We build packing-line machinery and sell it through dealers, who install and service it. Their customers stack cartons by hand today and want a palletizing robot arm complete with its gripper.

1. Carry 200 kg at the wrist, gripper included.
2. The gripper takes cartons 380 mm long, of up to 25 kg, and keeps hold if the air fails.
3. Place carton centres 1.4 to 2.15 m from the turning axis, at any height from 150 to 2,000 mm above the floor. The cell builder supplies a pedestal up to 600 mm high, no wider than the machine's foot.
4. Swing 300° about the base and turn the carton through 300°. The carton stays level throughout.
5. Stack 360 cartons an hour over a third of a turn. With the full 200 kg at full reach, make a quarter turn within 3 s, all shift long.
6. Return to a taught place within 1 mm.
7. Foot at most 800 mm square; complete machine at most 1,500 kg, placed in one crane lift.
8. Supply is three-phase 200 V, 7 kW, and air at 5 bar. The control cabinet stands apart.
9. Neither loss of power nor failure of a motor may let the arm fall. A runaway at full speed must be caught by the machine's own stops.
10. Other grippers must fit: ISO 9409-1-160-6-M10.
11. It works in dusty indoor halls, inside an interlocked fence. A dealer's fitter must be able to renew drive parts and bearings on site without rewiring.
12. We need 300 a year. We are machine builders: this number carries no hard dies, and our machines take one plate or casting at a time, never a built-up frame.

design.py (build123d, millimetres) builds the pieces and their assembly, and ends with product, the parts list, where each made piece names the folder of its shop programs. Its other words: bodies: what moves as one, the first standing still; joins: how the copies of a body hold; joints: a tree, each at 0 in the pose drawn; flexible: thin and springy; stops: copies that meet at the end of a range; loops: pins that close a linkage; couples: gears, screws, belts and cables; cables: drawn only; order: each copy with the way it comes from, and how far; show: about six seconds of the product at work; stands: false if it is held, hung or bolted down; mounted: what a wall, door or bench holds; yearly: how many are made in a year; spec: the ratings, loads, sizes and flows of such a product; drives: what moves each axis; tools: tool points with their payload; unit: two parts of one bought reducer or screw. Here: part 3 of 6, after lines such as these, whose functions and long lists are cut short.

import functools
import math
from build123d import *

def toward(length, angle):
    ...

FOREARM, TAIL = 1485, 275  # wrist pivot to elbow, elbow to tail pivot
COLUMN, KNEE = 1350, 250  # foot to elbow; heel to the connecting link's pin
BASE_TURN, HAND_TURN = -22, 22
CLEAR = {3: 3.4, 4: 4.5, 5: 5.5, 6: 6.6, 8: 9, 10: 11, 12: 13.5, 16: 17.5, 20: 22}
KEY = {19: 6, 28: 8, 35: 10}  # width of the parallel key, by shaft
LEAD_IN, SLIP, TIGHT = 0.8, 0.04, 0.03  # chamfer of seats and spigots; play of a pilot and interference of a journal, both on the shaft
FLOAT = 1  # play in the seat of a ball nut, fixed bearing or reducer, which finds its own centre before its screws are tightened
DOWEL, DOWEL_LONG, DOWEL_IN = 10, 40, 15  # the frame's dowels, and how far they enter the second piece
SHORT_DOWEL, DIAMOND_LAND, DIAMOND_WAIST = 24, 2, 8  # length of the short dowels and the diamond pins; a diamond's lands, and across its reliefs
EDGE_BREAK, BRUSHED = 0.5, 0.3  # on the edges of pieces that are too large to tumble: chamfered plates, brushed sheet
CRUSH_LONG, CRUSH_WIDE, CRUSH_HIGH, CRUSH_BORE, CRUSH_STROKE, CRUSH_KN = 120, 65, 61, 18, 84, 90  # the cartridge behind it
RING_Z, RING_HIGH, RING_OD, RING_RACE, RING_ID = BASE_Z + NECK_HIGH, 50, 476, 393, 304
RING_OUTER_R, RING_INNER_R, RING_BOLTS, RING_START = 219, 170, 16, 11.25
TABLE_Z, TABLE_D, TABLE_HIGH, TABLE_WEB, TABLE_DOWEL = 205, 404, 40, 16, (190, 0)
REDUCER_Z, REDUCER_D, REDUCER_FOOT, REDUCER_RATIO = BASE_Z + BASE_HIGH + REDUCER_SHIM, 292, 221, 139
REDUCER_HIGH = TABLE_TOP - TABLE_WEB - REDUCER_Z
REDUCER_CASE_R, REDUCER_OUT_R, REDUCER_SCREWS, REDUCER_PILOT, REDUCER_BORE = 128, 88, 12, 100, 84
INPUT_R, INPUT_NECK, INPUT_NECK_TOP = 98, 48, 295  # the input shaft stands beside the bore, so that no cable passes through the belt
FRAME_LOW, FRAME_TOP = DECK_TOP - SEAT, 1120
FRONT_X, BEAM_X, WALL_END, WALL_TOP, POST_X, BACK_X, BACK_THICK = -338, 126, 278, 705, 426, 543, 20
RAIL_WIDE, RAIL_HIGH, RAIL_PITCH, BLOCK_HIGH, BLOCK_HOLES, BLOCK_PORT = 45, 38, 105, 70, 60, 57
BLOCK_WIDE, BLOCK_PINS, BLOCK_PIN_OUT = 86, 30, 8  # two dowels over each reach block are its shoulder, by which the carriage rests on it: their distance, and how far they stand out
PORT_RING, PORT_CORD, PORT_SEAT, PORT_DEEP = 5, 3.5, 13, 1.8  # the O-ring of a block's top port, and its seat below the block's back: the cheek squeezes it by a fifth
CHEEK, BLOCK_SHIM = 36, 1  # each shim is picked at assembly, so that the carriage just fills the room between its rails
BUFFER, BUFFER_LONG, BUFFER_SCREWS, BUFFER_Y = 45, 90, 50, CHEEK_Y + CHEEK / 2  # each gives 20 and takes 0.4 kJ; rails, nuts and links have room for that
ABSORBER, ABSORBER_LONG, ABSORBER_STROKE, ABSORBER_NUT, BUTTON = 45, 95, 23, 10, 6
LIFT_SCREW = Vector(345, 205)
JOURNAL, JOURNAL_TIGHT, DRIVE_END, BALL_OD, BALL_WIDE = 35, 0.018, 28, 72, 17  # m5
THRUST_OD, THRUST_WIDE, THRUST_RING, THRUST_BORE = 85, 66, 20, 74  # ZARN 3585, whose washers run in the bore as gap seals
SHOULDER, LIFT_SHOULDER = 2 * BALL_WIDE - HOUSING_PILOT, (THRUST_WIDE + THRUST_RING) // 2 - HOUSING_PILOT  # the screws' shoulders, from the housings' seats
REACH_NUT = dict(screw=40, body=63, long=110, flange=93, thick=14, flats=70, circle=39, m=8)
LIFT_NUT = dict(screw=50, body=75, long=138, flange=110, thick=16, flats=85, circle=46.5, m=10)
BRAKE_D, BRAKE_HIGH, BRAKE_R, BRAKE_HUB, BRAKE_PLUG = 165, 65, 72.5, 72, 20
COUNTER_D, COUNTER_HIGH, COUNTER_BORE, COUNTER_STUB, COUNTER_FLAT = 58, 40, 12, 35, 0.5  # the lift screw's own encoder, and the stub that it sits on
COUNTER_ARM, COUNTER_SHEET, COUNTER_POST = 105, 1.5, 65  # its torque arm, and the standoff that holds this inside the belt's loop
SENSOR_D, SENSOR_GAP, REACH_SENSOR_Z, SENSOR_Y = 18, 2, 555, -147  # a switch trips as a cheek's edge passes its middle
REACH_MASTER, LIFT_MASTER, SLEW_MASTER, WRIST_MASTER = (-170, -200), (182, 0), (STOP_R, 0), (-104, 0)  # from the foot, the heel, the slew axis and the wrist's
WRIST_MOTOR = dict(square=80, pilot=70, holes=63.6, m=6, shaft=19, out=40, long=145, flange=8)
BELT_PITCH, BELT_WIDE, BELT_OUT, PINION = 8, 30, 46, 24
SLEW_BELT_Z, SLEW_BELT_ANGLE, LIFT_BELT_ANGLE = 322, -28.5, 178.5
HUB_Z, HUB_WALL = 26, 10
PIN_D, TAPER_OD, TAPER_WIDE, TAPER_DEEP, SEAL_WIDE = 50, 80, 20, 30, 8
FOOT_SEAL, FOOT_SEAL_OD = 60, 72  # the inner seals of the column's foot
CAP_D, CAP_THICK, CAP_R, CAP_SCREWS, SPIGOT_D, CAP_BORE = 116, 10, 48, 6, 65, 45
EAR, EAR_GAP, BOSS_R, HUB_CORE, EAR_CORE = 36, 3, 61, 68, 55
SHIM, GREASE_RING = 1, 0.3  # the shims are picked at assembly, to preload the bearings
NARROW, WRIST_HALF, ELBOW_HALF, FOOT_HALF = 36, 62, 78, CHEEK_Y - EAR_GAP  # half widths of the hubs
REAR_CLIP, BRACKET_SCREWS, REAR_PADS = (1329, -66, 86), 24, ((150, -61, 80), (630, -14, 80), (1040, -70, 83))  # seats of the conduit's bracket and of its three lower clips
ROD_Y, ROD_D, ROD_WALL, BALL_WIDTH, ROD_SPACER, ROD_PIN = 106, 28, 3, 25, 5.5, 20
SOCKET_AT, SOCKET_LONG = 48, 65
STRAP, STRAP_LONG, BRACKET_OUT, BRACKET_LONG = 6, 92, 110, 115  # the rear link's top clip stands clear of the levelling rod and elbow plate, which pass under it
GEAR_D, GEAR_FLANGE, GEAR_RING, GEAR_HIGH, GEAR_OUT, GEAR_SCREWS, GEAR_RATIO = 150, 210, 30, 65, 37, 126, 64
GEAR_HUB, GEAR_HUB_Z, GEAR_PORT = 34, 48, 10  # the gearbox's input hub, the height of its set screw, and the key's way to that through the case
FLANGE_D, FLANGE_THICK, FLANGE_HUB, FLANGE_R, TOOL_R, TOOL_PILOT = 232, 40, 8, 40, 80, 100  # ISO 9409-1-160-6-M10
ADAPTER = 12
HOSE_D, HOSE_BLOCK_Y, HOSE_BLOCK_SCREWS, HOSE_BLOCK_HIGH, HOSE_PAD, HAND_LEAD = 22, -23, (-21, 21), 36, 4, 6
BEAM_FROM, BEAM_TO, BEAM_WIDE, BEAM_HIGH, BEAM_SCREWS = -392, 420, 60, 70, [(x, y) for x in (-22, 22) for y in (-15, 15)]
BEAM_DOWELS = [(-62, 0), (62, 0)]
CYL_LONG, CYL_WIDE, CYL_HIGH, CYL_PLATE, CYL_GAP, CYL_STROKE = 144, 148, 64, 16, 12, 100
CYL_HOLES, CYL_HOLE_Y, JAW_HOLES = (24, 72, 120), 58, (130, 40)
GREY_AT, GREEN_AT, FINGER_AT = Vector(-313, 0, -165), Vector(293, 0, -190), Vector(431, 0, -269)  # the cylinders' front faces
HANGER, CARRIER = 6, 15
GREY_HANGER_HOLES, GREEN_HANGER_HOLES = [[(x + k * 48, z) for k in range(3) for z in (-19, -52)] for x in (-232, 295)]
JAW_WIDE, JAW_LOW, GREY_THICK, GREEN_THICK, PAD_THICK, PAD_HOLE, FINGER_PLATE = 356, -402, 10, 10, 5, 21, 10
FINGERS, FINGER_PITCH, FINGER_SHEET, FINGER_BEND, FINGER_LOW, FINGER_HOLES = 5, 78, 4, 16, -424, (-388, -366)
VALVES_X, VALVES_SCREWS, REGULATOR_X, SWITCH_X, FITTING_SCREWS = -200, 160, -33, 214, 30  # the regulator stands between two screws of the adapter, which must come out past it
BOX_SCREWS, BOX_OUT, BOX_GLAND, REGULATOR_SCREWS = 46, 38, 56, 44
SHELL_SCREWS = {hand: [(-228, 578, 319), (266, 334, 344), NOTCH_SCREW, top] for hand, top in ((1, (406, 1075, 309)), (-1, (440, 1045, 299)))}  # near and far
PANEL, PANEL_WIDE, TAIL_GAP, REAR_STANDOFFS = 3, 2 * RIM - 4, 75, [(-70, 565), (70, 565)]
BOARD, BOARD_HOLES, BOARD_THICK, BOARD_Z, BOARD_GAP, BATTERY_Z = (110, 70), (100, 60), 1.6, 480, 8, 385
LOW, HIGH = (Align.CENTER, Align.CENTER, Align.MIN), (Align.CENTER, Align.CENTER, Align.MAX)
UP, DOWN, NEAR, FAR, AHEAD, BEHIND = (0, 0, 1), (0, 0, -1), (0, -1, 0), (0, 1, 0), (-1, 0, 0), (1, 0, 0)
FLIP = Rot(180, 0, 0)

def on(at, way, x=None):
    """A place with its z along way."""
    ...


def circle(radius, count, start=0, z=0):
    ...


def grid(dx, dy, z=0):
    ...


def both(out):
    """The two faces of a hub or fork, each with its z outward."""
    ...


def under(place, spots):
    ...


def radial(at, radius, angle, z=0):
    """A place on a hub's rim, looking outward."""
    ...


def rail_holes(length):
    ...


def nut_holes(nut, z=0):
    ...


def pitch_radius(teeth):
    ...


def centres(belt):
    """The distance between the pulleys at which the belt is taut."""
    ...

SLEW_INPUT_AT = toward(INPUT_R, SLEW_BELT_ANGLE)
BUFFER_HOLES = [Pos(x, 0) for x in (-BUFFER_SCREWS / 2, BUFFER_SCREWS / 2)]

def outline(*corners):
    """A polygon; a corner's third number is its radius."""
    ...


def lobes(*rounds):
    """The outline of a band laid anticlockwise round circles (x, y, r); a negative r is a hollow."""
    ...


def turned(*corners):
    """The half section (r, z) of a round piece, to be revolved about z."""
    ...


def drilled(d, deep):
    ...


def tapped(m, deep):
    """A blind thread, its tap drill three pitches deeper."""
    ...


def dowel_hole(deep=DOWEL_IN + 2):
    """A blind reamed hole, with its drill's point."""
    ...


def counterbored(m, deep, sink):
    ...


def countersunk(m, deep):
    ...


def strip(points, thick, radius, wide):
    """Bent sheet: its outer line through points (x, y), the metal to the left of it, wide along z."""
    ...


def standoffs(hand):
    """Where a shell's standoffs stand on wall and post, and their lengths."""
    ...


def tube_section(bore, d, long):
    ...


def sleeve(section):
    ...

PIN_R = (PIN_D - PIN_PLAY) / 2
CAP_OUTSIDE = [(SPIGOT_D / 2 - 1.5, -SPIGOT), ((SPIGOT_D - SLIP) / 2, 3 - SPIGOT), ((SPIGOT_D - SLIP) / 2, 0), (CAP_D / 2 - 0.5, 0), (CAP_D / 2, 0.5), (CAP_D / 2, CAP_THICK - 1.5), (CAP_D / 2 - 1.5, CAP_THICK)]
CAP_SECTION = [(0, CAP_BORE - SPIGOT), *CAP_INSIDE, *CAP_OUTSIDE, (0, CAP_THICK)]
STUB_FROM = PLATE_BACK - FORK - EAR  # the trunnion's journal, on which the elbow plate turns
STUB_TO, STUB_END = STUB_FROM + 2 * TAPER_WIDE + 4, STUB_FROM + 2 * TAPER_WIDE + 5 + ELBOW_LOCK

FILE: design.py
TRUNNION_SECTION = [*CAP_SECTION[:-1], (31, CAP_THICK), (31, STUB_FROM - GREASE_RING), (PIN_R, STUB_FROM - GREASE_RING), (PIN_R, STUB_TO - 3), (PIN_D / 2 - 1.2, STUB_TO - 3), (PIN_D / 2 - 1.2, STUB_TO + 1),
                    (PIN_R, STUB_TO + 1), (PIN_R, STUB_END - 1), (PIN_R - 1, STUB_END), (0, STUB_END)]
COVER_SECTION = [(0, 3.5), (37, 3.5), (37, -2), (TAPER_OD / 2 - 0.6, -2), (TAPER_OD / 2 - 0.05, -1.4), (TAPER_OD / 2 - 0.05, 0), *CAP_OUTSIDE[3:], (0, CAP_THICK)]
THRUST_COVER_HIGH, THRUST_SPIGOT_R = 20, (THRUST_BORE + FLOAT) / 2 - 0.1
THRUST_COVER_SECTION = [(0, 12), (32, 12), (32, -3), (THRUST_SPIGOT_R - 0.6, -3), (THRUST_SPIGOT_R, -2.4), (THRUST_SPIGOT_R, 0), *CAP_OUTSIDE[3:], (39, CAP_THICK), (39, THRUST_COVER_HIGH - 2),
                        (37, THRUST_COVER_HIGH), (0, THRUST_COVER_HIGH)]

def cap(section, jacked=True):
    with BuildPart() as part:
        revolve(turned(*section), Axis.Z)
        with Locations(*circle(CAP_R, CAP_SCREWS, 30, CAP_THICK)):
            counterbored(6, CAP_THICK, 6.2)
        if jacked:  # two threads by which it is eased out of its seat
            with Locations(*circle(CAP_R, 2, 0, CAP_THICK)):
                drilled(6, CAP_THICK)
    return part.part


def make_pivot_cap():
    return cap(CAP_SECTION)


def make_elbow_trunnion():
    return cap(TRUNNION_SECTION)


def make_elbow_cover():
    return cap(COVER_SECTION, jacked=False)


def make_thrust_cover():  # keeps the grease in the lift screw's thrust bearing, and takes its nipple
    with BuildPart() as cover:
        add(cap(THRUST_COVER_SECTION, jacked=False))
        with Locations((0, 0, THRUST_COVER_HIGH)):
            drilled(6, 8)
    return cover.part


def pin_section(half, stock=0):
    end, r = half - (TAPER_DEEP - TAPER_WIDE) + SHIM + CAP_BORE - 0.3, PIN_R + stock
    return [(0, -end), (PIN_R - 1, -end), (r, 3 + 3 * stock - end), (r, end - 3 - 3 * stock), (PIN_R - 1, end), (0, end)]


def make_short_pin():
    return sleeve(pin_section(NARROW))


def make_wrist_pin():
    return sleeve(pin_section(WRIST_HALF))


def make_elbow_pin():
    return sleeve(pin_section(ELBOW_HALF))


def make_foot_pin():
    return sleeve(pin_section(FOOT_HALF))


FOOT_SPACER_AT = NARROW - TAPER_DEEP + TAPER_WIDE + SHIM
FOOT_SPACER_LONG = FOOT_HALF - TAPER_DEEP - FOOT_SPACER_AT
FOOT_SPACER_SECTION = [(PIN_D / 2 + 0.1, 0.4), (PIN_D / 2 + 0.5, 0), (SPIGOT_D / 2 - 1.5, 0), ((SPIGOT_D - SLIP) / 2, 3), ((SPIGOT_D - SLIP) / 2, 30), ((FOOT_SEAL - SLIP) / 2, 35),
                       ((FOOT_SEAL - SLIP) / 2, FOOT_SPACER_LONG - 2), (FOOT_SEAL / 2 - 1, FOOT_SPACER_LONG), (PIN_D / 2 + 0.5, FOOT_SPACER_LONG), (PIN_D / 2 + 0.1, FOOT_SPACER_LONG - 0.4)]


def make_foot_spacer():  # the seals of connecting link and column run on its two lands
    return sleeve(FOOT_SPACER_SECTION)


# Levelling rods, along z from the middle of one eye

ROD_GRIP, ROD_TAIL = BALL_WIDTH + ROD_SPACER + EAR, 25
ROD_PIN_SECTION = [(0, 4), (13.5, 4), (14, 3.5), (14, 0), ((ROD_PIN - SLIP / 2) / 2, 0), ((ROD_PIN - SLIP / 2) / 2, 6 - ROD_GRIP), (9, 5 - ROD_GRIP), (6.6, 5 - ROD_GRIP), (6.6, 1 - ROD_GRIP), (8, 1 - ROD_GRIP),
                   (8, 1.5 - ROD_GRIP - ROD_TAIL), (6.5, -ROD_GRIP - ROD_TAIL), (0, -ROD_GRIP - ROD_TAIL)]
ROD_SPACER_SECTION = tube_section(ROD_PIN + 0.5, 28, ROD_SPACER)
SOCKET_SECTION = [(0, 0), (ROD_D / 2 - 0.5, 0), (ROD_D / 2, 0.5), (ROD_D / 2, SOCKET_LONG), (ROD_D / 2 - ROD_WALL - 0.2, SOCKET_LONG), (ROD_D / 2 - ROD_WALL - 0.2, SOCKET_LONG + 14),
                  (ROD_D / 2 - ROD_WALL - 1.2, SOCKET_LONG + 15), (0, SOCKET_LONG + 15)]


DIAMOND_HALF, DIAMOND_HEAD, DIAMOND_SHANK = SHORT_DOWEL / 2, DOWEL - SLIP / 2, DOWEL + TIGHT  # the head slides into an H7 hole, the shank is s6 in one
DIAMOND_SHOULDER = math.sqrt(DIAMOND_HEAD**2 - DIAMOND_LAND**2) / 2


def diamond_section(head=DIAMOND_HEAD, shank=DIAMOND_SHANK):
    tip = DOWEL / 2 - 1
    return [(0, -DIAMOND_HALF), (tip, -DIAMOND_HALF), (head / 2, 1 - DIAMOND_HALF), *[(head / 2, 0), (shank / 2, 0)] * (head != shank), (shank / 2, DIAMOND_HALF - 1), (tip, DIAMOND_HALF), (0, DIAMOND_HALF)]


def make_diamond_pin():
    """Its head, under z = 0, is relieved along x: the two lands clock a piece, and leave 0.05 each way along the line to the round dowel."""
    land = DIAMOND_LAND / 2
    with BuildPart() as pin:
        revolve(turned(*diamond_section()), Axis.Z)
        for k in (-1, 1):
            corners = (land, -DOWEL), (DOWEL, -DOWEL), (DOWEL, DOWEL), (land, DOWEL), (land, DIAMOND_SHOULDER), (DIAMOND_WAIST / 2, 0), (land, -DIAMOND_SHOULDER)
            extrude(outline(*[(k * x, y) for x, y in corners]), amount=DIAMOND_HALF, dir=DOWN, mode=Mode.SUBTRACT)
    return pin.part


def make_rod_pin():
    with BuildPart() as pin:
        revolve(turned(*ROD_PIN_SECTION), Axis.Z)
        with Locations((-17, 0, 0), (17, 0, 0)):  # flats for a 24 mm spanner
            Box(10, 30, 4, align=LOW, mode=Mode.SUBTRACT)
    return pin.part


def make_rod_spacer():
    return sleeve(ROD_SPACER_SECTION)


def make_rod_socket():
    with BuildPart() as socket:
        revolve(turned(*SOCKET_SECTION), Axis.Z)
        revolve(turned((0, 0), (10, 0), (10, 38), (9.25, 38), (9.25, 44), (0, 49.5)), Axis.Z, mode=Mode.SUBTRACT)  # M20 x 1.5
    return socket.part


def rod_tube(between):
    with BuildPart() as tube:
        with BuildSketch():
            Circle(ROD_D / 2)
            Circle(ROD_D / 2 - ROD_WALL, mode=Mode.SUBTRACT)
        extrude(amount=between - 2 * (SOCKET_AT + SOCKET_LONG))
    return tube.part


def make_upper_rod_tube():
    return rod_tube(FOREARM)


def make_rear_rod_tube():
    return rod_tube(COLUMN)


STRAP_WIDE, BRACKET_WIDE, BRACKET_HEEL, BRACKET_SLANT = 26, 42, 21, 48
BRACKET_LINE = [(-12, 0), (BRACKET_HEEL, 0), (BRACKET_HEEL, BRACKET_OUT - BRACKET_SLANT), (BRACKET_HEEL + BRACKET_SLANT, BRACKET_OUT), (BRACKET_LONG + STRAP_WIDE / 2, BRACKET_OUT)]
BRACKET_HOLES = [(0, k * BRACKET_SCREWS / 2) for k in (-1, 1)]


def make_conduit_strap():
    with BuildPart() as strap:
        with BuildSketch():
            SlotCenterPoint((STRAP_LONG / 2, 0), (0, 0), STRAP_WIDE)
        extrude(amount=STRAP)
        with Locations((0, 0, STRAP), (STRAP_LONG, 0, STRAP)):
            drilled(CLEAR[6], STRAP)
    return strap.part


def make_conduit_bracket():
    with BuildPart() as bracket:
        strip(BRACKET_LINE, STRAP, STRAP, BRACKET_WIDE)
        with Locations(*[on((x, STRAP, z), FAR) for x, z in BRACKET_HOLES]):
            drilled(CLEAR[8], STRAP)
        with Locations(on((BRACKET_LONG, BRACKET_OUT + STRAP, 0), FAR)):
            drilled(CLEAR[6], STRAP)
    return bracket.part


# Wrist: the tool flange hangs from z = 0

FLANGE_SECTION = [(20, 4), (29.5, 4), (30 - SLIP / 2, 3.4), (30 - SLIP / 2, 0), (FLANGE_D / 2 - 2, 0), (FLANGE_D / 2, -2), (FLANGE_D / 2, 1 - FLANGE_THICK), (FLANGE_D / 2 - 1, -FLANGE_THICK), (92, -FLANGE_THICK),
                  (92, -FLANGE_THICK - FLANGE_HUB), (TOOL_PILOT / 2 + LEAD_IN, -FLANGE_THICK - FLANGE_HUB), (TOOL_PILOT / 2, LEAD_IN - FLANGE_THICK - FLANGE_HUB), (TOOL_PILOT / 2, -22), (20, -22)]
NOTCHES, NOTCH_R, NOTCH_AT, NOTCH_DEEP = 8, 15, 110, 25


def make_tool_flange():
    with BuildPart() as flange:
        revolve(turned(*FLANGE_SECTION), Axis.Z)
        with Locations(*circle(FLANGE_R, 8)):
            drilled(CLEAR[10], 22)
        with Locations(*[at * FLIP for at in circle(TOOL_R, 6, 30, -FLANGE_THICK - FLANGE_HUB)]):
            tapped(10, 22)
        with Locations(Pos(TOOL_R, 0, -FLANGE_THICK - FLANGE_HUB) * FLIP):
            drilled(10, 14)  # for the dowel
        with Locations(*circle(NOTCH_AT, NOTCHES, -8, NOTCH_DEEP - FLANGE_THICK)):
            drilled(2 * NOTCH_R, NOTCH_DEEP)
        with Locations(Rot(0, 0, -HAND_TURN) * Pos(*WRIST_MASTER)):
            drilled(6, FLANGE_THICK)
    return flange.part


# Hand

ADAPTER_DOWELS = [(TOOL_R, 0), *BEAM_DOWELS]
ADAPTER_SECTION = [(0, 0), (99, 0), (100, 1), (100, ADAPTER - 1), (99, ADAPTER), (TOOL_PILOT / 2 - 0.05, ADAPTER), (TOOL_PILOT / 2 - 0.05, ADAPTER + 6 - LEAD_IN), (TOOL_PILOT / 2 - LEAD_IN, ADAPTER + 6), (0, ADAPTER + 6)]


def make_hand_adapter():
    with BuildPart() as adapter:
        revolve(turned(*ADAPTER_SECTION), Axis.Z)
        with Locations(*circle(TOOL_R, 6, 30, ADAPTER)):
            drilled(CLEAR[10], ADAPTER)
        with Locations(*[(x, y, ADAPTER + 6) for x, y in BEAM_SCREWS]):
            drilled(10, ADAPTER + 6)
        with Locations(*[(*at, ADAPTER) for at in ADAPTER_DOWELS]):
            drilled(10, ADAPTER)
    return adapter.part


FITTINGS = {"Valve manifold": (Pos(VALVES_X, 0), VALVES_SCREWS), "Hand junction box": (on((BEAM_FROM, 0, -BEAM_HIGH / 2), AHEAD, NEAR), BOX_SCREWS),
            "Regulator": (on((REGULATOR_X, -BEAM_WIDE / 2, -15), NEAR, BEHIND), REGULATOR_SCREWS), "Pressure switch": (on((SWITCH_X, -BEAM_WIDE / 2, -30), NEAR, BEHIND), FITTING_SCREWS)}


def make_beam():
    with BuildPart() as beam:
        with Locations((BEAM_FROM, 0, 0)):
            Box(BEAM_TO - BEAM_FROM, BEAM_WIDE, BEAM_HIGH, align=(Align.MIN, Align.CENTER, Align.MAX))
        with Locations(*BEAM_SCREWS):
            drilled(CLEAR[10], BEAM_HIGH)
        with Locations(*BEAM_DOWELS):
            dowel_hole(14)
        with Locations(*[on((x, k * BEAM_WIDE / 2, z), (0, k, 0)) for k in (-1, 1) for x, z in GREY_HANGER_HOLES + GREEN_HANGER_HOLES]):
            tapped(8, 21)
        with Locations(*[at * Pos(k * pitch / 2, 0) for at, pitch in FITTINGS.values() for k in (-1, 1)]):
            tapped(5, 13)
    return beam.part


HANGER_OUT = CYL_WIDE / 2
GREY_TAB, GREEN_TAB = (-402, -318), (298, 490)
GREEN_ARCH = [(338, -130, 6), (382, -130, 6), (382, -76, 20), (338, -76, 20)]
GREY_HANGER = [(GREY_TAB[1], -108), (-118, -108), (-118, 0), (-266, 0), (GREY_TAB[0], -100)]
GREEN_HANGER = [(GREEN_TAB[1], -75), (408, 0), (275, 0), (275, -88), (GREEN_TAB[0], -88)]
GREY_SEATS, GREEN_SEATS = [GREY_AT.X - x for x in CYL_HOLES[:2]], [GREEN_AT.X + x for x in CYL_HOLES[1:]]


def hanger(corners, tab, holes, seats, cylinder, hand, arch=()):
    """A plate on the beam's flank, its foot bent outward onto a cylinder; hand -1 is the near one."""
    low, bend = cylinder.Z + CYL_HIGH / 2, 2 * HANGER
    with BuildPart() as plate:
        face = outline(*sorted([(tab[0], low + bend), (tab[1], low + bend)], key=lambda c: c[0] != corners[-1][0]), *corners)
        extrude(Plane.XZ.offset(BEAM_WIDE / 2) * face, amount=HANGER, dir=NEAR)
        if arch:
            extrude(Plane.XZ.offset(BEAM_WIDE / 2) * outline(*arch), amount=HANGER, dir=NEAR, mode=Mode.SUBTRACT)
        with Locations(*[on((x, -BEAM_WIDE / 2 - HANGER, z), NEAR) for x, z in holes]):
            drilled(CLEAR[8], HANGER)
        y = -BEAM_WIDE / 2
        foot = outline((y, low + bend + 1), (y - HANGER, low + bend + 1), (y - HANGER, low + HANGER, HANGER), (-HANGER_OUT, low + HANGER), (-HANGER_OUT, low), (y, low, bend))
        extrude(Plane.YZ.offset(tab[0]) * foot, amount=tab[1] - tab[0], dir=BEHIND)
        with Locations(*[(x, -CYL_HOLE_Y, low + HANGER) for x in seats]):
            drilled(CLEAR[8], HANGER)
        if hand > 0:
            mirror(about=Plane.XZ, mode=Mode.REPLACE)
    return plate.part


def make_near_grey_hanger():
    return hanger(GREY_HANGER, GREY_TAB, GREY_HANGER_HOLES, GREY_SEATS, GREY_AT, -1)


def make_far_grey_hanger():
    return hanger(GREY_HANGER, GREY_TAB, GREY_HANGER_HOLES, GREY_SEATS, GREY_AT, 1)


def make_near_green_hanger():
    return hanger(GREEN_HANGER, GREEN_TAB, GREEN_HANGER_HOLES, GREEN_SEATS, GREEN_AT, -1, GREEN_ARCH)


def make_far_green_hanger():
    return hanger(GREEN_HANGER, GREEN_TAB, GREEN_HANGER_HOLES, GREEN_SEATS, GREEN_AT, 1, GREEN_ARCH)


CARRIER_UP = [(GREEN_AT.X + x, y) for x in CYL_HOLES[:2] for y in (-CYL_HOLE_Y, CYL_HOLE_Y)]
CARRIER_DOWN = [(FINGER_AT.X + x, y) for x in CYL_HOLES[1:] for y in (-CYL_HOLE_Y, CYL_HOLE_Y)]


def make_cylinder_carrier():
    with BuildPart() as carrier:
        extrude(outline(*[(x, y, 6) for x, y in ((GREEN_AT.X + 4, -74), (FINGER_AT.X + 138, -74), (FINGER_AT.X + 138, 74), (GREEN_AT.X + 4, 74))]), amount=CARRIER)
        with Locations(*[Pos(*at) * FLIP for at in CARRIER_UP]):
            counterbored(8, CARRIER, 8.5)
        with Locations(*[(*at, CARRIER) for at in CARRIER_DOWN]):
            drilled(CLEAR[8], CARRIER)
    return carrier.part


def jaw(cylinder, top, thick, corner):
    """A clamp plate, its back on z = 0 and the cylinder's axis at the origin."""
    w, low = JAW_WIDE / 2, JAW_LOW - cylinder.Z
    shoulders = [(w, top - 68, 6), (w - 95, top, 6), (95 - w, top, 6), (-w, top - 68, 6)] if corner else [(w, top, 6), (-w, top, 6)]
    with BuildPart() as plate:
        extrude(outline((-w, low, 6), (w, low, 6), *shoulders), amount=thick)
        chamfer(plate.edges().filter_by(Plane.XY), EDGE_BREAK)
        with Locations(*grid(*JAW_HOLES, thick)):
            countersunk(8, thick)
    return plate.part


def make_grey_plate():
    return jaw(GREY_AT, 40, GREY_THICK, True)


def make_green_plate():
    return jaw(GREEN_AT, 42, GREEN_THICK, False)


def make_green_pad():
    w, low = JAW_WIDE / 2, JAW_LOW - GREEN_AT.Z
    with BuildPart() as pad:
        extrude(outline((-w, low, 6), (w, low, 6), (w, 42, 6), (-w, 42, 6)), amount=PAD_THICK)
        with Locations(*grid(*JAW_HOLES, PAD_THICK)):
            drilled(PAD_HOLE, PAD_THICK)
    return pad.part


FINGER_AT_Y = [(k - (FINGERS - 1) / 2) * FINGER_PITCH for k in range(FINGERS)]
FINGER_WIDE, FINGER_LONG = 24, 155
FINGER_LINE = [(-FINGER_SHEET, FINGER_HOLES[1] + 12 - FINGER_AT.Z), (-FINGER_SHEET, FINGER_LOW - FINGER_AT.Z), (FINGER_LONG, FINGER_LOW - FINGER_AT.Z)]


def make_finger_plate():
    w, low = JAW_WIDE / 2 - 6, JAW_LOW - FINGER_AT.Z
    with BuildPart() as plate:
        extrude(outline((-w, low, 6), (w, low, 6), (w, -55, 10), (80, 30, 10), (-80, 30, 10), (-w, -55, 10)), amount=FINGER_PLATE)
        chamfer(plate.edges().filter_by(Plane.XY), EDGE_BREAK)
        with Locations(*grid(*JAW_HOLES, FINGER_PLATE)):
            countersunk(8, FINGER_PLATE)
        with Locations(*[(y, z - FINGER_AT.Z, FINGER_PLATE) for y in FINGER_AT_Y for z in FINGER_HOLES]):
            drilled(6, FINGER_PLATE)
    return plate.part


def make_finger():
    with BuildPart() as finger:
        strip(FINGER_LINE, FINGER_SHEET, FINGER_BEND, FINGER_WIDE)
        with Locations(*[on((0, z - FINGER_AT.Z, 0), BEHIND) for z in FINGER_HOLES]):
            drilled(CLEAR[6], FINGER_SHEET)
    return finger.part


def make_junction_board():  # encoders and their back-up, limit switches and lamp
    with BuildPart() as board:
        Box(*BOARD, BOARD_THICK, align=LOW)
        with Locations(*grid(*BOARD_HOLES, BOARD_THICK)):
            drilled(3.2, BOARD_THICK)
    return board.part


# Bought parts

SCREWS = {  # standard, thread, length
    "Base bolt": ("ISO4017", 20, 75), "Ring bolt": ("ISO4017", 16, 75), "Deck screw": ("ISO4762", 16, 110), "Reducer foot screw": ("ISO4762", 12, 45), "Reducer case screw": ("ISO4762", 12, 35),
    "Post screw": ("ISO4762", 12, 80), "Draw bolt": ("ISO4762", 16, 180), "Connector screw": ("ISO4762", 5, 16), "Rail screw": ("ISO4762", 12, 40), "Block screw": ("ISO4762", 10, 40), "Buffer screw": ("ISO4762", 8, 25),
    "Post foot screw": ("ISO4762", 16, 50), "Post head screw": ("ISO4762", 16, 50), "Tie screw": ("ISO4762", 12, 40), "Frame screw": ("ISO4762", 12, 45),
    "Cross beam screw": ("ISO4762", 10, 45), "Cheek screw": ("ISO4762", 16, 50), "Jack screw": ("ISO4017", 8, 35), "Jack block screw": ("ISO4762", 6, 25), "Pan screw": ("ISO7380", 6, 12),
    "Plate screw": ("ISO4762", 10, 35), "Housing screw": ("ISO4762", 8, 35), "Thrust screw": ("ISO4762", 8, 50), "Reach nut screw": ("ISO4762", 8, 30), "Lift nut screw": ("ISO4762", 10, 35),
    "Pillar screw": ("ISO4762", 12, 110), "Motor screw": ("ISO4762", 8, 55), "Lift motor screw": ("ISO4762", 12, 65), "Brake screw": ("ISO4762", 8, 80), "Set screw": ("ISO4026", 8, 10),
    "Cap screw": ("ISO4762", 6, 16), "Wrist motor screw": ("ISO4762", 6, 20), "Gear screw": ("ISO4762", 10, 35), "Flange screw": ("ISO4762", 10, 40), "Adapter screw": ("ISO4762", 10, 30),
    "Beam screw": ("ISO4762", 10, 85), "Hanger screw": ("ISO4762", 8, 25), "Cylinder screw": ("ISO4762", 8, 20), "Carrier screw": ("ISO4762", 8, 30), "Jaw screw": ("ISO10642", 8, 25),
    "Finger screw": ("ISO4762", 6, 12), "Fitting screw": ("ISO4762", 5, 16), "Clip screw": ("ISO4762", 6, 12), "Hose block screw": ("ISO4762", 6, 40), "Lug screw": ("ISO4762", 16, 50), "Shell screw": ("ISO7380", 8, 16),
    "Panel screw": ("ISO7380", 8, 16), "Board screw": ("ISO7045", 3, 6), "Battery screw": ("ISO7045", 4, 10), "Strap screw": ("ISO4762", 6, 16), "Bracket screw": ("ISO4762", 8, 20),
    "Earth screw": ("ISO4762", 6, 10), "Guard screw": ("ISO7380", 6, 12), "Cable clip screw": ("ISO4762", 5, 10), "Encoder set screw": ("ISO4026", 4, 6),
}
HEADS = {3: 5.6, 4: 8, 5: 8.5, 6: 10, 8: 13, 10: 16, 12: 18, 16: 24, 20: 30}
FLATS = {6: 10, 8: 13, 12: 18, 16: 24, 20: 30}
LOCK_NUTS = {6: (5.2, 7), 8: (6.8, 9.2), 12: (10.8, 14.4), 16: (14.8, 19.6)}  # ISO 7040: hexagon, and with the nylon ring


def hexagon(flats):
    with BuildSketch() as sketch:
        RegularPolygon(flats / 2, 6, major_radius=False)
    return sketch.sketch


@functools.cache
def screw(name):
    standard, m, long = SCREWS[name]
    with BuildPart() as part:
        Cylinder(m / 2, long, align=HIGH)
        high = {"ISO4762": m, "ISO4017": {8: 5.3, 16: 10, 20: 12.5}.get(m), "ISO7380": 0.55 * m, "ISO7045": 0.8 * m}.get(standard, 0)
        if standard == "ISO4017":
            extrude(hexagon(FLATS[m]), amount=high)
        elif standard == "ISO10642":
            Cone(m / 2, 1.12 * m, 0.62 * m, align=HIGH)
        elif standard == "ISO7380":
            revolve(turned((0, 0), (0.875 * m, 0), (0.875 * m, 0.1 * m), (0.4 * m, high), (0, high)), Axis.Z)
        elif high:
            Cylinder(HEADS[m] / 2, high, align=LOW)
        if standard != "ISO4017":
            key = {"ISO4762": 0.8, "ISO4026": 0.5, "ISO7045": 0.5}.get(standard, 0.625) * m
            extrude(Pos(0, 0, high) * hexagon(key), amount=-0.45 * m, mode=Mode.SUBTRACT)
    return part.part


@functools.cache
def nut(m, high, flats=None):
    with BuildPart() as part:
        extrude(hexagon(flats or FLATS[m]), amount=high)
        Cylinder(m / 2, high, align=LOW, mode=Mode.SUBTRACT)
    return part.part


@functools.cache
def lock_nut(m):
    steel, high = LOCK_NUTS[m]
    with BuildPart() as part:
        add(nut(m, steel))
        revolve(turned((m / 2, steel), (0.47 * FLATS[m], steel), (0.4 * FLATS[m], high), (m / 2, high)), Axis.Z)
    return part.part


WASHERS = {8: (8.4, 16, 1.6), 12: (13, 24, 2.5), 16: (17, 30, 3), 20: (21, 37, 3)}


@functools.cache
def ring(bore, d, high):
    return sleeve([(bore / 2, 0), (d / 2, 0), (d / 2, high), (bore / 2, high)])


def standoff(m, flats, long):
    """A hexagon standoff on z = 0, its stud below."""
    with BuildPart() as part:
        extrude(hexagon(flats), amount=long)
        Cylinder(m / 2, STUD[m], align=HIGH)
        with Locations((0, 0, long)):
            drilled(m, STUD[m] + 1)
    return part.part


STUD = {3: 6, 8: 14}
STANDOFFS = sorted({TAIL_GAP, *[long for hand in SHELL_SCREWS for *_, long in standoffs(hand)]})


def locknut(m, d, high):
    with BuildPart() as part:
        add(ring(m, d, high))
        with Locations(*circle(d / 2, 4)):
            Box(5, 6, high, align=LOW, mode=Mode.SUBTRACT)
    return part.part


def make_taper_cup():
    """32010: the outer ring's back lies on z = 0, the inner ring's on z = 20."""
    return sleeve([(34.4, 0), (TAPER_OD / 2 - 1, 0), (TAPER_OD / 2, 1), (TAPER_OD / 2, 15.5), (38.3, 15.5)])


def make_taper_cone():
    with BuildPart() as cone:
        revolve(turned((PIN_D / 2, 0), (29, 0), (29, 2), (28.6, 2), (31.6, 17), (33.5, 17), (33.5, TAPER_WIDE), (PIN_D / 2 + 1, TAPER_WIDE), (PIN_D / 2, TAPER_WIDE - 1)), Axis.Z)
        with Locations(*[at * Rot(0, 12.7, 0) for at in circle(33.2, 18, 0, 9.2)]):
            Cone(3.27, 3.55, 12)
    return cone.part


def make_grease_ring():
    """Clamped against the cone's back, its lip runs on the cup; in the bearing's coordinates."""
    w, t = TAPER_WIDE, GREASE_RING
    return sleeve([(25.1, w), (35, w), (39.1, 15.55), (39.5, 15.55), (35.1, w + t), (25.1, w + t)])


def lip_seal(shaft, d):
    """Its lip lies at the outer side, toward +z: on the full land of a spigot, where it lets spent grease out."""
    r, w = shaft / 2, SEAL_WIDE
    return sleeve([(r + 1, 0), (d / 2, 0), (d / 2, w), (d / 2 - 2, w), (d / 2 - 2, w - 2.5), (r + 1.5, w - 2.5), (r, w - 1), (r, w - 3)])


def make_grease_nipple():
    with BuildPart() as nipple:
        revolve(turned((0, -5.5), (3, -5.5), (3, 3), (2.45, 4.4), (2.45, 5.8), (3.25, 6.8), (3.25, 7.9), (1.6, 10.5), (0, 10.5)), Axis.Z)
        extrude(hexagon(7), amount=3)
    return nipple.part


def race(bore, d, wide, track, ball, count, outer):
    """One ring of a ball bearing on z = 0; the balls go with the inner one."""
    with BuildPart() as part:
        if outer:
            add(ring(2 * track + 0.6 * ball, d, wide))
            with Locations((0, 0, wide / 2)):
                Torus(track, ball / 2 + 0.03, mode=Mode.SUBTRACT)
        else:
            add(ring(bore, 2 * track - 0.6 * ball, wide))
            with Locations(*circle(track, count, 7, wide / 2)):
                Sphere(ball / 2)
    return part.part


BALL_RACE = (JOURNAL, BALL_OD, BALL_WIDE, 26.8, 11, 10)


THRUST_LOW = (THRUST_WIDE - THRUST_RING) / 2


def make_thrust_bearing_outer_ring():
    with BuildPart() as part:
        with Locations((0, 0, THRUST_LOW)):
            add(ring(46, THRUST_OD, THRUST_RING))
    return part.part


def make_thrust_bearing_inner_ring():
    """The sleeve with its needles, and both washers with their roller cages."""
    half = [(JOURNAL / 2, 0), (36.5, 0), (36.5, 15), (34, 15), (34, THRUST_LOW - 0.03), (22.97, THRUST_LOW - 0.03)]
    return sleeve(half + [(r, THRUST_WIDE - z) for r, z in half[::-1]])


def make_slewing_outer_ring():
    with BuildPart() as part:
        add(ring(RING_RACE + 2, RING_OD, RING_HIGH))
        with Locations((0, 0, 28)):
            Torus(RING_RACE / 2, 12.55, mode=Mode.SUBTRACT)
        with Locations(*circle(RING_OUTER_R, RING_BOLTS, 0, RING_HIGH)):
            drilled(CLEAR[16], RING_HIGH)
        with Locations(*circle(RING_OD / 2 - 2, RING_BOLTS, 11.25, RING_HIGH)):
            drilled(40, 36)
        with Locations(RING_PORTS[0]):
            drilled(6, 7)
    return part.part


RING_PORTS = [Rot(0, 0, angle) * Pos(209, 0, RING_HIGH) for angle in (-78.75, -33.75)]  # the raceway's nipple, and the far end of the copper line from it


def make_slewing_inner_ring():
    top = TABLE_Z - RING_Z
    with BuildPart() as part:
        with Locations((0, 0, 8)):
            add(ring(RING_ID, RING_RACE - 2, top - 8))
        with Locations(*circle(RING_RACE / 2, 32, 3, 28)):
            Sphere(12.5)
        with Locations(*circle(RING_INNER_R, RING_BOLTS, RING_START, top)):
            drilled(16, 36)
    return part.part


def key(d, z0, z1):
    """A parallel key in a shaft of d, on its +x side."""
    with Locations((d / 2, 0, z0)):
        Box(6, KEY[d], z1 - z0, align=LOW)


def keyed_bore(d, long, play=0):
    Cylinder((d + play) / 2, long, mode=Mode.SUBTRACT)
    with Locations((d / 2, 0, 0)):
        Box(6.6, KEY[d], long, mode=Mode.SUBTRACT)


def make_reducer_case():
    h, neck = REDUCER_HIGH, INPUT_NECK_TOP - REDUCER_Z
    with BuildPart() as case:
        revolve(turned((111, 12), (REDUCER_D / 2 - 2, 12), ((REDUCER_D - SLIP) / 2, 14), ((REDUCER_D - SLIP) / 2, h - 1), (REDUCER_D / 2 - 1, h), (REDUCER_BORE / 2, h), (REDUCER_BORE / 2, h - 14), (111, h - 14)), Axis.Z)
        with Locations((SLEW_INPUT_AT.X, SLEW_INPUT_AT.Y, neck)):  # the input shaft's bearings
            Cylinder(INPUT_NECK / 2, neck - h, align=HIGH)
            drilled(DRIVE_END + 0.1, neck - h + 6)
        with Locations(*circle(REDUCER_CASE_R, REDUCER_SCREWS, 15, h)):
            drilled(12, 24)
    return case.part


def make_reducer_output():
    """The output flange with the carrier; the centre gear and the cycloidal discs are left out"""
    r, bore, h = (REDUCER_PILOT - SLIP) / 2, REDUCER_BORE / 2, REDUCER_HIGH - 15
    with BuildPart() as output:
        revolve(turned((bore, -8), (r - 1, -8), (r, -7), (r, 0), (REDUCER_FOOT / 2, 0), (REDUCER_FOOT / 2, h), (bore, h)), Axis.Z)
        with Locations(*[at * FLIP for at in circle(REDUCER_OUT_R, REDUCER_SCREWS, 15)]):
            drilled(12, 26)
    return output.part


def make_reducer_input():
    """The belt's middle lies on z = 0."""
    top = HUB_Z + 7
    with BuildPart() as shaft:
        with Locations((0, 0, top)):
            Cylinder(DRIVE_END / 2, SLEW_BELT_Z + top - REDUCER_Z - REDUCER_HIGH + 5.5, align=HIGH)
        key(DRIVE_END, top - 50, top - 2)
    return shaft.part


def motor_lengths(motor):
    """Where the winding's housing ends, and the brake's."""
    return motor["long"] - 0.5 * motor["square"], motor["long"] - 0.22 * motor["square"]


def chamfered_square(size, corner):
    h, c = size / 2, size / 2 - corner
    return outline((h, -c), (h, c), (c, h), (-c, h), (-h, c), (-h, -c), (-c, -h), (c, -h))


def stator(motor):
    """The motor's face lies on z = 0, its shaft points to +z and its plugs to +x."""
    size, (body, _) = motor["square"], motor_lengths(motor)
    with BuildPart() as part:
        extrude(chamfered_square(size, 0.04 * size), amount=-motor["flange"])
        extrude(chamfered_square(size - 2, 0.3 * size), amount=-body)
        Cylinder(motor["pilot"] / 2 - 0.02, 3, align=LOW)
        with Locations((size / 2 - 2, 0, 0.2 * size - body)):  # power and brake socket
            Box(0.4 * size, 0.28 * size, 0.28 * size)
        with Locations((0, 0, -motor["flange"] - 6)):
            drilled(0.52 * size, body - motor["flange"] - 14)
        Cylinder(motor["shaft"] / 2 + 0.05, 2 * body, mode=Mode.SUBTRACT)
        with Locations(*grid(motor["holes"], motor["holes"])):
            drilled(CLEAR[motor["m"]], motor["flange"])
    return part.part


def rotor(motor):
    size, (body, brake) = motor["square"], motor_lengths(motor)
    with BuildPart() as part:
        Cylinder(motor["shaft"] / 2, motor["out"], align=LOW)
        Cylinder(motor["shaft"] / 2, brake + 8, align=HIGH)
        with Locations((0, 0, -motor["flange"] - 12)):
            Cylinder(0.26 * size - 1, body - motor["flange"] - 26, align=HIGH)
        key(motor["shaft"], 10, min(motor["out"] - 2, 58))
    return part.part


def motor_brake(motor):
    size, (body, brake) = motor["square"], motor_lengths(motor)
    with BuildPart() as part:
        extrude(Pos(0, 0, -body) * chamfered_square(size - 6, 0.3 * size), amount=body - brake)
        Cylinder(motor["shaft"] / 2 + 0.5, 2 * brake, mode=Mode.SUBTRACT)
    return part.part


def encoder(motor):
    size, (_, brake) = motor["square"], motor_lengths(motor)
    with BuildPart() as part:
        with Locations((0, 0, -brake)):
            Cylinder(0.31 * size, motor["long"] - brake, align=HIGH)
            with Locations((0.35 * size, 0, -0.11 * size)):  # its socket
                Box(0.26 * size, 0.18 * size, 0.16 * size)
            drilled(motor["shaft"] + 2, 10)
    return part.part


def pulley(teeth, bore):
    """The belt's middle lies on z = 0 and the hub toward +z. The large pulleys' flanges guide the belt; a pinion is open at its end, where the belt slides on."""
    tip = pitch_radius(teeth) - 0.72
    with BuildPart() as part:
        with BuildSketch(Plane.XY.offset(-16)):
            Circle(tip)
            with Locations(*circle(tip - 0.5, teeth)):
                Circle(3.3, mode=Mode.SUBTRACT)
        extrude(amount=32)
        with Locations((0, 0, 16), *[(0, 0, -19)] * (teeth > PINION)):
            Cylinder(tip + 4, 3, align=LOW)
        with Locations((0, 0, 19)):
            Cylinder(bore / 2 + HUB_WALL, HUB_Z + 7 - 19, align=LOW)
        keyed_bore(bore, 80)
        with Locations(on((-bore / 2 - HUB_WALL, 0, HUB_Z), AHEAD)):
            drilled(8, HUB_WALL + 2)
    return part.part


def belt_run(belt):
    r1, r2, c = pitch_radius(PINION), pitch_radius(belt[0]), centres(belt)
    a = math.degrees(math.asin((r1 - r2) / c))
    return r1, r2, c, a, c * math.cos(math.radians(a))


def timing_belt(belt):
    """Round the motor's pulley at the origin and the large one on +x."""
    r1, r2, c, a, run = belt_run(belt)

    def at(s, out):
        for long, centre, r, start in ((run, 0, r1, 90 - a), (r2 * math.radians(180 - 2 * a), c, r2, 90 - a), (run, c, r2, a - 90), (1e9, 0, r1, a - 90)):
            if s < long:
                straight = long == run
                return tuple(Vector(centre, 0) + toward(r + out, start - (0 if straight else math.degrees(s / r))) + toward(s * straight, start - 90))[:2]
            s -= long

    inside = [at((k + 0.5) * BELT_PITCH + s, out) for k in range(belt[1]) for s, out in ((-2.6, -0.69), (-1.2, -3.7), (1.2, -3.7), (2.6, -0.69))]
    with BuildPart() as part:
        back = lobes((0, 0, r1 + 1.55), (c, 0, r2 + 1.55))
        extrude(Pos(0, 0, -BELT_WIDE / 2) * Face(back.outer_wire(), [Wire.make_polygon(inside)]), amount=BELT_WIDE, dir=UP)
    return part.part


def make_rail(length):
    with BuildPart() as rail:
        h = RAIL_WIDE / 2
        flank = [(h, 0), (h, 10), (h - 6, 16), (h - 6, 22), (h, 28), (h, RAIL_HIGH - 3), (h - 3, RAIL_HIGH)]
        extrude(Plane.YZ * outline(*flank, *[(-y, z) for y, z in flank[::-1]]), amount=length / 2, both=True)
        with Locations(*[(x, 0, RAIL_HIGH) for x in rail_holes(length)]):
            counterbored(12, RAIL_HIGH, 17)
    return rail.part


def make_runner_block():
    with BuildPart() as block:
        with Locations((0, 0, BLOCK_HIGH)):
            Box(97, BLOCK_WIDE, 60.5, align=HIGH)
        with Locations((0, 0, BLOCK_HIGH - 1)):
            Box(139, 84, 59, align=HIGH)
        h = RAIL_WIDE / 2 + 0.05
        flank = [(h, 0), (h, 12), (h - 5, 17), (h - 5, 21), (h, 26), (h, RAIL_HIGH + 0.5)]
        extrude(Plane.YZ * outline(*flank, *[(-y, z) for y, z in flank[::-1]]), amount=80, both=True, mode=Mode.SUBTRACT)
        with Locations(*grid(BLOCK_HOLES, BLOCK_HOLES, BLOCK_HIGH)):
            drilled(10, 17)
        with Locations(*circle(BLOCK_PORT, 2, 0, BLOCK_HIGH)):
            drilled(4, 6)
            drilled(PORT_SEAT, PORT_DEEP)
        with Locations(*SIDE_PORTS.values()):
            drilled(6, 7)
    return block.part


def make_port_ring():
    with BuildPart() as part:
        Torus((PORT_RING + PORT_CORD) / 2, PORT_CORD / 2)
    return part.part


SIDE_PORTS = {hand: on((BLOCK_PORT, -hand * 42, 45), (0, -hand, 0)) for hand in (1, -1)}  # grease ports in a block's end cap

REACH_THREAD = BEAM_X + 4 - FRONT_X - SHOULDER
LIFT_THREAD = FRAME_TOP - BRAKE_HUB - FRAME_LOW - LIFT_SHOULDER
LIFT_FLOAT, LIFT_END = LIFT_THREAD + BRAKE_HUB, 58


def ball_screw(d, fixed, lock, thread, floating, below, above):
    """The fixed bearing's shoulder lies on z = 0; below and above are the lengths of the drive ends."""
    j, e, end, clip = (JOURNAL + JOURNAL_TIGHT) / 2, DRIVE_END / 2, -fixed - lock - 1, floating + BALL_WIDE
    low = ([(0, end - below), (e, end - below), (e, end)] if below else [(0, end)]) + [(JOURNAL / 2, end), (JOURNAL / 2, -fixed), (j, -fixed)]
    high = [(e, clip + 4), (e, clip + 4 + above), (0, clip + 4 + above)] if above else [(0, clip + 4)]
    groove = [(j, clip), (JOURNAL / 2 - 1, clip), (JOURNAL / 2 - 1, clip + 1.6), (j, clip + 1.6)]
    with BuildPart() as part:
        revolve(turned(*low, (j, 0), (d / 2, 0), (d / 2, thread), (j, thread), *groove, (j, clip + 4), *high), Axis.Z)
        if below:
            key(DRIVE_END, end - below + 3, end - 8)
        if above:
            key(DRIVE_END, clip + 7, clip + above)
            key(JOURNAL, thread + 8, floating - 8)  # for the brake's hub
            with Locations((0, 0, clip + 4 + above)):  # the encoder's stub, with a flat
                Cylinder((COUNTER_BORE - SLIP / 2) / 2, COUNTER_STUB, align=LOW)
                with Locations((COUNTER_BORE - COUNTER_FLAT, 0)):
                    Box(COUNTER_BORE, COUNTER_BORE, COUNTER_STUB, align=LOW, mode=Mode.SUBTRACT)
    return part.part


REACH_NUT_PORT, LIFT_NUT_PORT = on((0, REACH_NUT["flats"] / 2, REACH_NUT["thick"] / 2), FAR), radial((0, 0), LIFT_NUT["flange"] / 2, 195, LIFT_NUT["thick"] / 2)


def ball_nut(size, port):
    """Its flange seats on z = 0, its body lies below; the port leads grease to the balls."""
    with BuildPart() as part:
        with BuildSketch():
            Circle(size["flange"] / 2)
            Rectangle(size["flange"], size["flats"], mode=Mode.INTERSECT)
        extrude(amount=size["thick"])
        Cylinder((size["body"] - SLIP) / 2, size["long"] - size["thick"], align=HIGH)
        Cylinder(size["screw"] / 2 + 0.05, 2 * size["long"], mode=Mode.SUBTRACT)
        with Locations(*nut_holes(size, size["thick"])):
            drilled(CLEAR[size["m"]], size["thick"])
        with Locations(port):
            drilled(6, 7)
            drilled(3, size["flange"] / 2)
    return part.part


def make_brake_magnet():
    """Hangs from z = 0."""
    with BuildPart() as part:
        revolve(turned((31, 0), (31, -6), (64, -6), (64, -18), (26, -18), (26, -BRAKE_HIGH), (BRAKE_D / 2, -BRAKE_HIGH), (BRAKE_D / 2, 0)), Axis.Z)
        with Locations((0, 277 - LIFT_SCREW.Y, -BRAKE_HIGH)):  # its socket
            Cylinder(7, BRAKE_PLUG, align=HIGH)
        with Locations(*circle(BRAKE_R, 3)):
            drilled(CLEAR[8], BRAKE_HIGH)
    return part.part


def make_brake_disc():
    with BuildPart() as disc:
        revolve(turned((0, 0), (0, -BRAKE_HUB), (25, -BRAKE_HUB), (25, -17.7), (62, -17.7), (62, -6.3), (23, -6.3), (23, 0)), Axis.Z)
        keyed_bore(JOURNAL, 2 * BRAKE_HUB, SLIP)
    return disc.part


COUNTER_HUB, COUNTER_HUB_D = 10, 24
COUNTER_SCREW_AT, COUNTER_SOCKET = on((COUNTER_HUB_D / 2, 0, -COUNTER_HUB / 2), BEHIND), Pos(COUNTER_D / 2 + 16, 0, COUNTER_HIGH / 2)


def make_screw_encoder_case():
    """Its torque arm lies on z = 0 and points to -x."""
    with BuildPart() as case:
        Cylinder(COUNTER_D / 2, COUNTER_HIGH, align=LOW)
        with BuildSketch():
            SlotCenterPoint((-COUNTER_ARM / 2, 0), (0, 0), 22)
        extrude(amount=COUNTER_SHEET)
        with Locations(COUNTER_SOCKET * Rot(0, 90, 0)):
            Cylinder(7, 20, align=HIGH)
        with Locations(FLIP):
            drilled(COUNTER_BORE + 8.1, COUNTER_HIGH - 10)
        with Locations((-COUNTER_ARM, 0, COUNTER_SHEET)):
            drilled(CLEAR[8], COUNTER_SHEET)
    return case.part


def make_screw_encoder_shaft():
    bore, top = COUNTER_BORE / 2, COUNTER_HIGH - 10.1
    with BuildPart() as shaft:
        revolve(turned((bore, -COUNTER_HUB), (COUNTER_HUB_D / 2, -COUNTER_HUB), (COUNTER_HUB_D / 2, -0.5), (bore + 4, -0.5), (bore + 4, top), (bore, top)), Axis.Z)
        with Locations(COUNTER_SCREW_AT):
            drilled(4, COUNTER_HUB_D / 2)
    return shaft.part


def make_absorber_body():
    """Its front lies on z = 0, where the button bottoms."""
    with BuildPart() as body:
        Cylinder(ABSORBER / 2, ABSORBER_LONG, align=LOW)
        with Locations(FLIP):
            drilled(14.1, 3 * ABSORBER_STROKE)
    return body.part


def make_absorber_plunger():
    """Drawn fully out."""
    out = ABSORBER_STROKE
    return sleeve([(0, -out - BUTTON), (15, -out - BUTTON), (16, 1 - out - BUTTON), (16, -out), (7, -out), (7, out), (0, out)])


BUFFER_SEAT = 11


def make_buffer():
    with BuildPart() as part:
        with BuildSketch():
            RectangleRounded(BUFFER_LONG, CHEEK, 4)
        extrude(amount=BUFFER, taper=1)
        with Locations(*under(Pos(0, 0, BUFFER), BUFFER_HOLES)):
            counterbored(8, BUFFER, BUFFER - BUFFER_SEAT)
    return part.part


def make_crush_cartridge():  # its cells run along z, and are not drawn
    with BuildPart() as part:
        Box(CRUSH_WIDE, CRUSH_HIGH, CRUSH_LONG, align=LOW)
        with Locations((0, 0, CRUSH_LONG)):
            drilled(CRUSH_BORE, CRUSH_LONG)
    return part.part


def make_sensor(long):
    """An M18 inductive switch, its face on z = 0."""
    with BuildPart() as part:
        Cylinder(SENSOR_D / 2, long, align=LOW)
        Cylinder(6, long + 10, align=LOW)
    return part.part


ROD_END_D = 20  # bore in the ball (H7)
ROD_END_TH = 20  # thread
ROD_END_PITCH = 1.5  # thread pitch
ROD_END_B = 25  # ball width
ROD_END_C = 18  # eye width
ROD_END_HEAD = 50  # eye diameter
ROD_END_BALL = 34.93  # ball diameter
ROD_END_H = 78  # ball's centre to the end of the stud
ROD_END_TL = 47  # thread length


def make_rod_end_body():
    with BuildPart() as body:
        with Locations(Location((0, 0, 0), (90, 0, 0))):
            Cylinder(ROD_END_HEAD / 2, ROD_END_C)
        fillet(body.edges().filter_by(GeomType.CIRCLE), ROD_END_C * 0.15)
        with BuildSketch(Plane.XZ):  # half of the neck and stud, turned about z
            with BuildLine():
                Polyline((0, -ROD_END_BALL / 4 - ROD_END_HEAD / 4), (ROD_END_TH * 0.58, -ROD_END_BALL / 4 - ROD_END_HEAD / 4), (ROD_END_TH * 0.56, -ROD_END_HEAD / 2 - ROD_END_PITCH), (ROD_END_TH / 2, ROD_END_TL - ROD_END_H), (ROD_END_TH / 2, ROD_END_PITCH - ROD_END_H), (ROD_END_TH / 2 - ROD_END_PITCH * 0.7, -ROD_END_H), (0, -ROD_END_H), close=True)
            make_face()
        revolve(axis=Axis.Z)
        with Locations(Location((0, ROD_END_C / 2, 0), (90, 0, 0)), Location((0, -ROD_END_C / 2, 0), (90, 0, 0))):
            Cylinder(ROD_END_BALL * 0.35 + ROD_END_HEAD * 0.15, ROD_END_C * 0.1, mode=Mode.SUBTRACT)  # the race lies a little below the eye's faces
        Sphere(ROD_END_BALL / 2 + 0.03, mode=Mode.SUBTRACT)
    return body.part


def make_rod_end_ball():
    with BuildPart() as ball:
        Sphere(ROD_END_BALL / 2)
        Box(ROD_END_BALL, ROD_END_B, ROD_END_BALL, mode=Mode.INTERSECT)
        with Locations(Location((0, 0, 0), (90, 0, 0))):
            Cylinder(ROD_END_D / 2, ROD_END_B, mode=Mode.SUBTRACT)
    return ball.part


def clip(d, ear, wide=25, m=6):
    """A P-clip round d: its ear lies on z = 0 with the hole at the origin, its loop toward +x."""
    with BuildPart() as part:
        with Locations(Pos(ear, 0, d / 2 + 2) * Rot(90, 0, 0)):
            Cylinder(d / 2 + 2, wide)
        with Locations((-0.4 * wide, 0, 0)):
            Box(ear + 0.4 * wide, wide, 2.4, align=(Align.MIN, Align.CENTER, Align.MIN))
        with Locations(Pos(ear, 0, d / 2 + 2) * Rot(90, 0, 0)):
            Cylinder(d / 2, wide, mode=Mode.SUBTRACT)
        Cylinder(CLEAR[m] / 2, 8, mode=Mode.SUBTRACT)
    return part.part


TERMINAL, TERMINAL_LONG = 1, 26


def make_earth_terminal():
    """A crimp ring on z = 0, its barrel toward +x."""
    with BuildPart() as part:
        Cylinder(6, TERMINAL, align=LOW)
        Box(14, 5, TERMINAL, align=(Align.MIN, Align.CENTER, Align.MIN))
        with Locations(on((12, 0, 3.4), BEHIND)):
            Cylinder(3.2, TERMINAL_LONG - 12, align=LOW)
        Cylinder(3.2, 4, mode=Mode.SUBTRACT)
    return part.part


WRIST_SCREWS = grid(WRIST_MOTOR["holes"], WRIST_MOTOR["holes"])
GEAR_HUB_WALL = (GEAR_HUB - WRIST_MOTOR["shaft"]) / 2
GEAR_HUB_SCREW_AT, GEAR_PORT_AT = on((-GEAR_HUB / 2, 0, GEAR_HUB_Z), AHEAD), on((GEAR_D / 2, 0, GEAR_HUB_Z), BEHIND)


def make_gear_case():
    """The wrist's planetary gearbox seats on z = 0; the motor stands on top."""
    with BuildPart() as case:
        revolve(turned((68, -GEAR_RING), (GEAR_FLANGE / 2 - 2, -GEAR_RING), (GEAR_FLANGE / 2, 2 - GEAR_RING), (GEAR_FLANGE / 2, 0), ((GEAR_D - SLIP) / 2, 0), ((GEAR_D - SLIP) / 2, 26), (68, 34), (68, GEAR_HIGH),
                       (WRIST_MOTOR["pilot"] / 2, GEAR_HIGH), (WRIST_MOTOR["pilot"] / 2, 22), (60, 22), (60, 0), (68, 0)), Axis.Z)
        with Locations(*[at * FLIP for at in grid(GEAR_SCREWS, GEAR_SCREWS, -GEAR_RING)]):
            counterbored(10, GEAR_RING, 11)
        with Locations(*[Pos(0, 0, GEAR_HIGH) * at for at in WRIST_SCREWS]):
            drilled(6, 15)
        with Locations(WRIST_MASTER):
            drilled(6, GEAR_RING)
        with Locations(GEAR_PORT_AT):
            drilled(GEAR_PORT, GEAR_D / 2)
    return case.part


def make_gear_output():
    with BuildPart() as output:
        revolve(turned((0, 5 - GEAR_OUT), (30, 5 - GEAR_OUT), (30, -GEAR_OUT), (67.9, -GEAR_OUT), (67.9, -0.1), (59.5, -0.1), (59.5, 21), (11, 21), (11, 0), (0, 0)), Axis.Z)
        with Locations(*[at * FLIP for at in circle(FLANGE_R, 8, 0, -GEAR_OUT)]):
            drilled(10, 22)
    return output.part


def make_gear_input():
    with BuildPart() as sun:
        revolve(turned((0, 1), (10, 1), (10, 22), (GEAR_HUB / 2, 22), (GEAR_HUB / 2, 58), (0, 58)), Axis.Z)
        with Locations((0, 0, GEAR_HIGH)):
            keyed_bore(WRIST_MOTOR["shaft"], 2 * WRIST_MOTOR["out"] + 1, SLIP / 2)
        with Locations(GEAR_HUB_SCREW_AT):
            drilled(8, GEAR_HUB / 2)
    return sun.part


def make_hose_block():
    """Stands on z = 0; the hose runs through it along y."""
    with BuildPart() as block:
        Box(60, 38, HOSE_BLOCK_HIGH, align=LOW)
        axis = on((0, 0, HOSE_BLOCK_HIGH / 2 + 2), FAR, BEHIND)
        extrude(axis * hexagon(30), amount=34, dir=FAR)  # the gland's nut and sleeve
        with Locations(axis):
            Cylinder(HOSE_D / 2 + 3, 52, align=LOW)
            Cylinder(HOSE_D / 2 + 0.5, 120, mode=Mode.SUBTRACT)
        with Locations(*[(x, 0, HOSE_BLOCK_HIGH) for x in HOSE_BLOCK_SCREWS]):
            counterbored(6, HOSE_BLOCK_HIGH, 7)
    return block.part


def make_cylinder_body():
    """The front face lies on x = 0, the body behind it along +x."""
    with BuildPart() as body:
        extrude(Plane.YZ * outline(*[(y * CYL_WIDE / 2, z * CYL_HIGH / 2, 3) for y, z in ((-1, -1), (1, -1), (1, 1), (-1, 1))]), amount=CYL_LONG, dir=BEHIND)
        with Locations(*[on((0, y, 0), AHEAD) for y in (-52, 52)]):
            drilled(25.1, CYL_LONG)
        with Locations(on((0, 0, 0), AHEAD)):
            drilled(20.1, 12)
        with Locations(on((12, 0, 0), AHEAD)):
            drilled(50, CYL_LONG - 20)
        with Locations(on((CYL_LONG, 0, 0), BEHIND)):
            drilled(52, 3)
        with Locations(*[face * Pos(x, y) for face in both(CYL_HIGH / 2) for x in CYL_HOLES for y in (-CYL_HOLE_Y, CYL_HOLE_Y)]):
            drilled(8, 16)
        with Locations(*[Pos(x, 0, CYL_HIGH / 2) for x in CYL_PORTS]):
            drilled(13.16, 6)
    return body.part


CYL_PORTS = (16, 130)


def make_cylinder_rod():
    """Drawn fully in: end plate, two guide rods, piston rod and piston."""
    with BuildPart() as rod:
        with Locations((-CYL_GAP, 0, 0)):
            Box(CYL_PLATE, CYL_WIDE - 2, CYL_HIGH - 4, align=(Align.MAX, Align.CENTER, Align.CENTER))
        for y, d, long in ((-52, 25, CYL_LONG - 2), (52, 25, CYL_LONG - 2), (0, 20, 114)):
            with Locations(on((-CYL_GAP, y, 0), BEHIND)):
                Cylinder(d / 2, long + CYL_GAP, align=LOW)
        with Locations(on((12 + CYL_STROKE, 0, 0), BEHIND)):
            Cylinder(24.9, CYL_LONG - 20 - CYL_STROKE, align=LOW)
        with Locations(*[on((-CYL_GAP - CYL_PLATE, 0, 0), AHEAD, FAR) * at for at in grid(*JAW_HOLES)]):
            drilled(8, CYL_PLATE)
    return rod.part


PILOT_PORT = Pos(16, 0, 19.5)


def air_elbow(piloted):
    with BuildPart() as part:
        revolve(turned((0, -5), (6.58, -5), (6.58, 0), (8.5, 0), (8.5, 22), (2.5, 22), (2.5, 30), (5.5, 30), (5.5, 35), (0, 35)), Axis.Z)
        with Locations(on((0, 0, 13), BEHIND)):
            Cylinder(6.5, 24, align=LOW)
        if piloted:
            with Locations(PILOT_PORT):
                Cylinder(4.5, 10)
    return part.part


def footed(long, wide, pitch):
    """The foot of a fitting, on z = 0, with two holes along x."""
    Box(long, wide, 6, align=LOW)
    with Locations((-pitch / 2, 0, 6), (pitch / 2, 0, 6)):
        drilled(CLEAR[5], 6)


def make_valve_manifold():
    with BuildPart() as part:
        footed(VALVES_SCREWS + 14, 56, VALVES_SCREWS)
        Box(VALVES_SCREWS - 16, 56, 18, align=LOW)
        with Locations(*[(x, 0, 18) for x in (-32, 4, 40)]):
            Box(26, 110, 26, align=LOW)
        with Locations((-60, 0, 18)):  # silencer
            Cone(11, 7, 66, align=LOW)
    return part.part


def make_cable_tie():
    """Drawn tight round the hose at the origin and the lead beside it."""
    band, wide = 1.4, 4.8
    with BuildPart() as tie:
        for grown, mode in ((band, Mode.ADD), (0, Mode.SUBTRACT)):
            r, lead, apart = HOSE_D / 2 + grown, HAND_LEAD / 2 + grown, (HOSE_D + HAND_LEAD) / 2
            slant = math.degrees(math.acos((r - lead) / apart))
            with BuildSketch() as loop:
                Circle(r)
                with Locations((apart, 0)):
                    Circle(lead)
                add(outline(*[tuple(at)[:2] for at in (toward(r, slant), toward(r, -slant), toward(lead, -slant) + (apart, 0), toward(lead, slant) + (apart, 0))]))
            extrude(loop.sketch, amount=wide / 2, both=True, mode=mode)
        with Locations((-HOSE_D / 2 - 3.5, 0)):
            Box(6, 8, 8)
    return tie.part
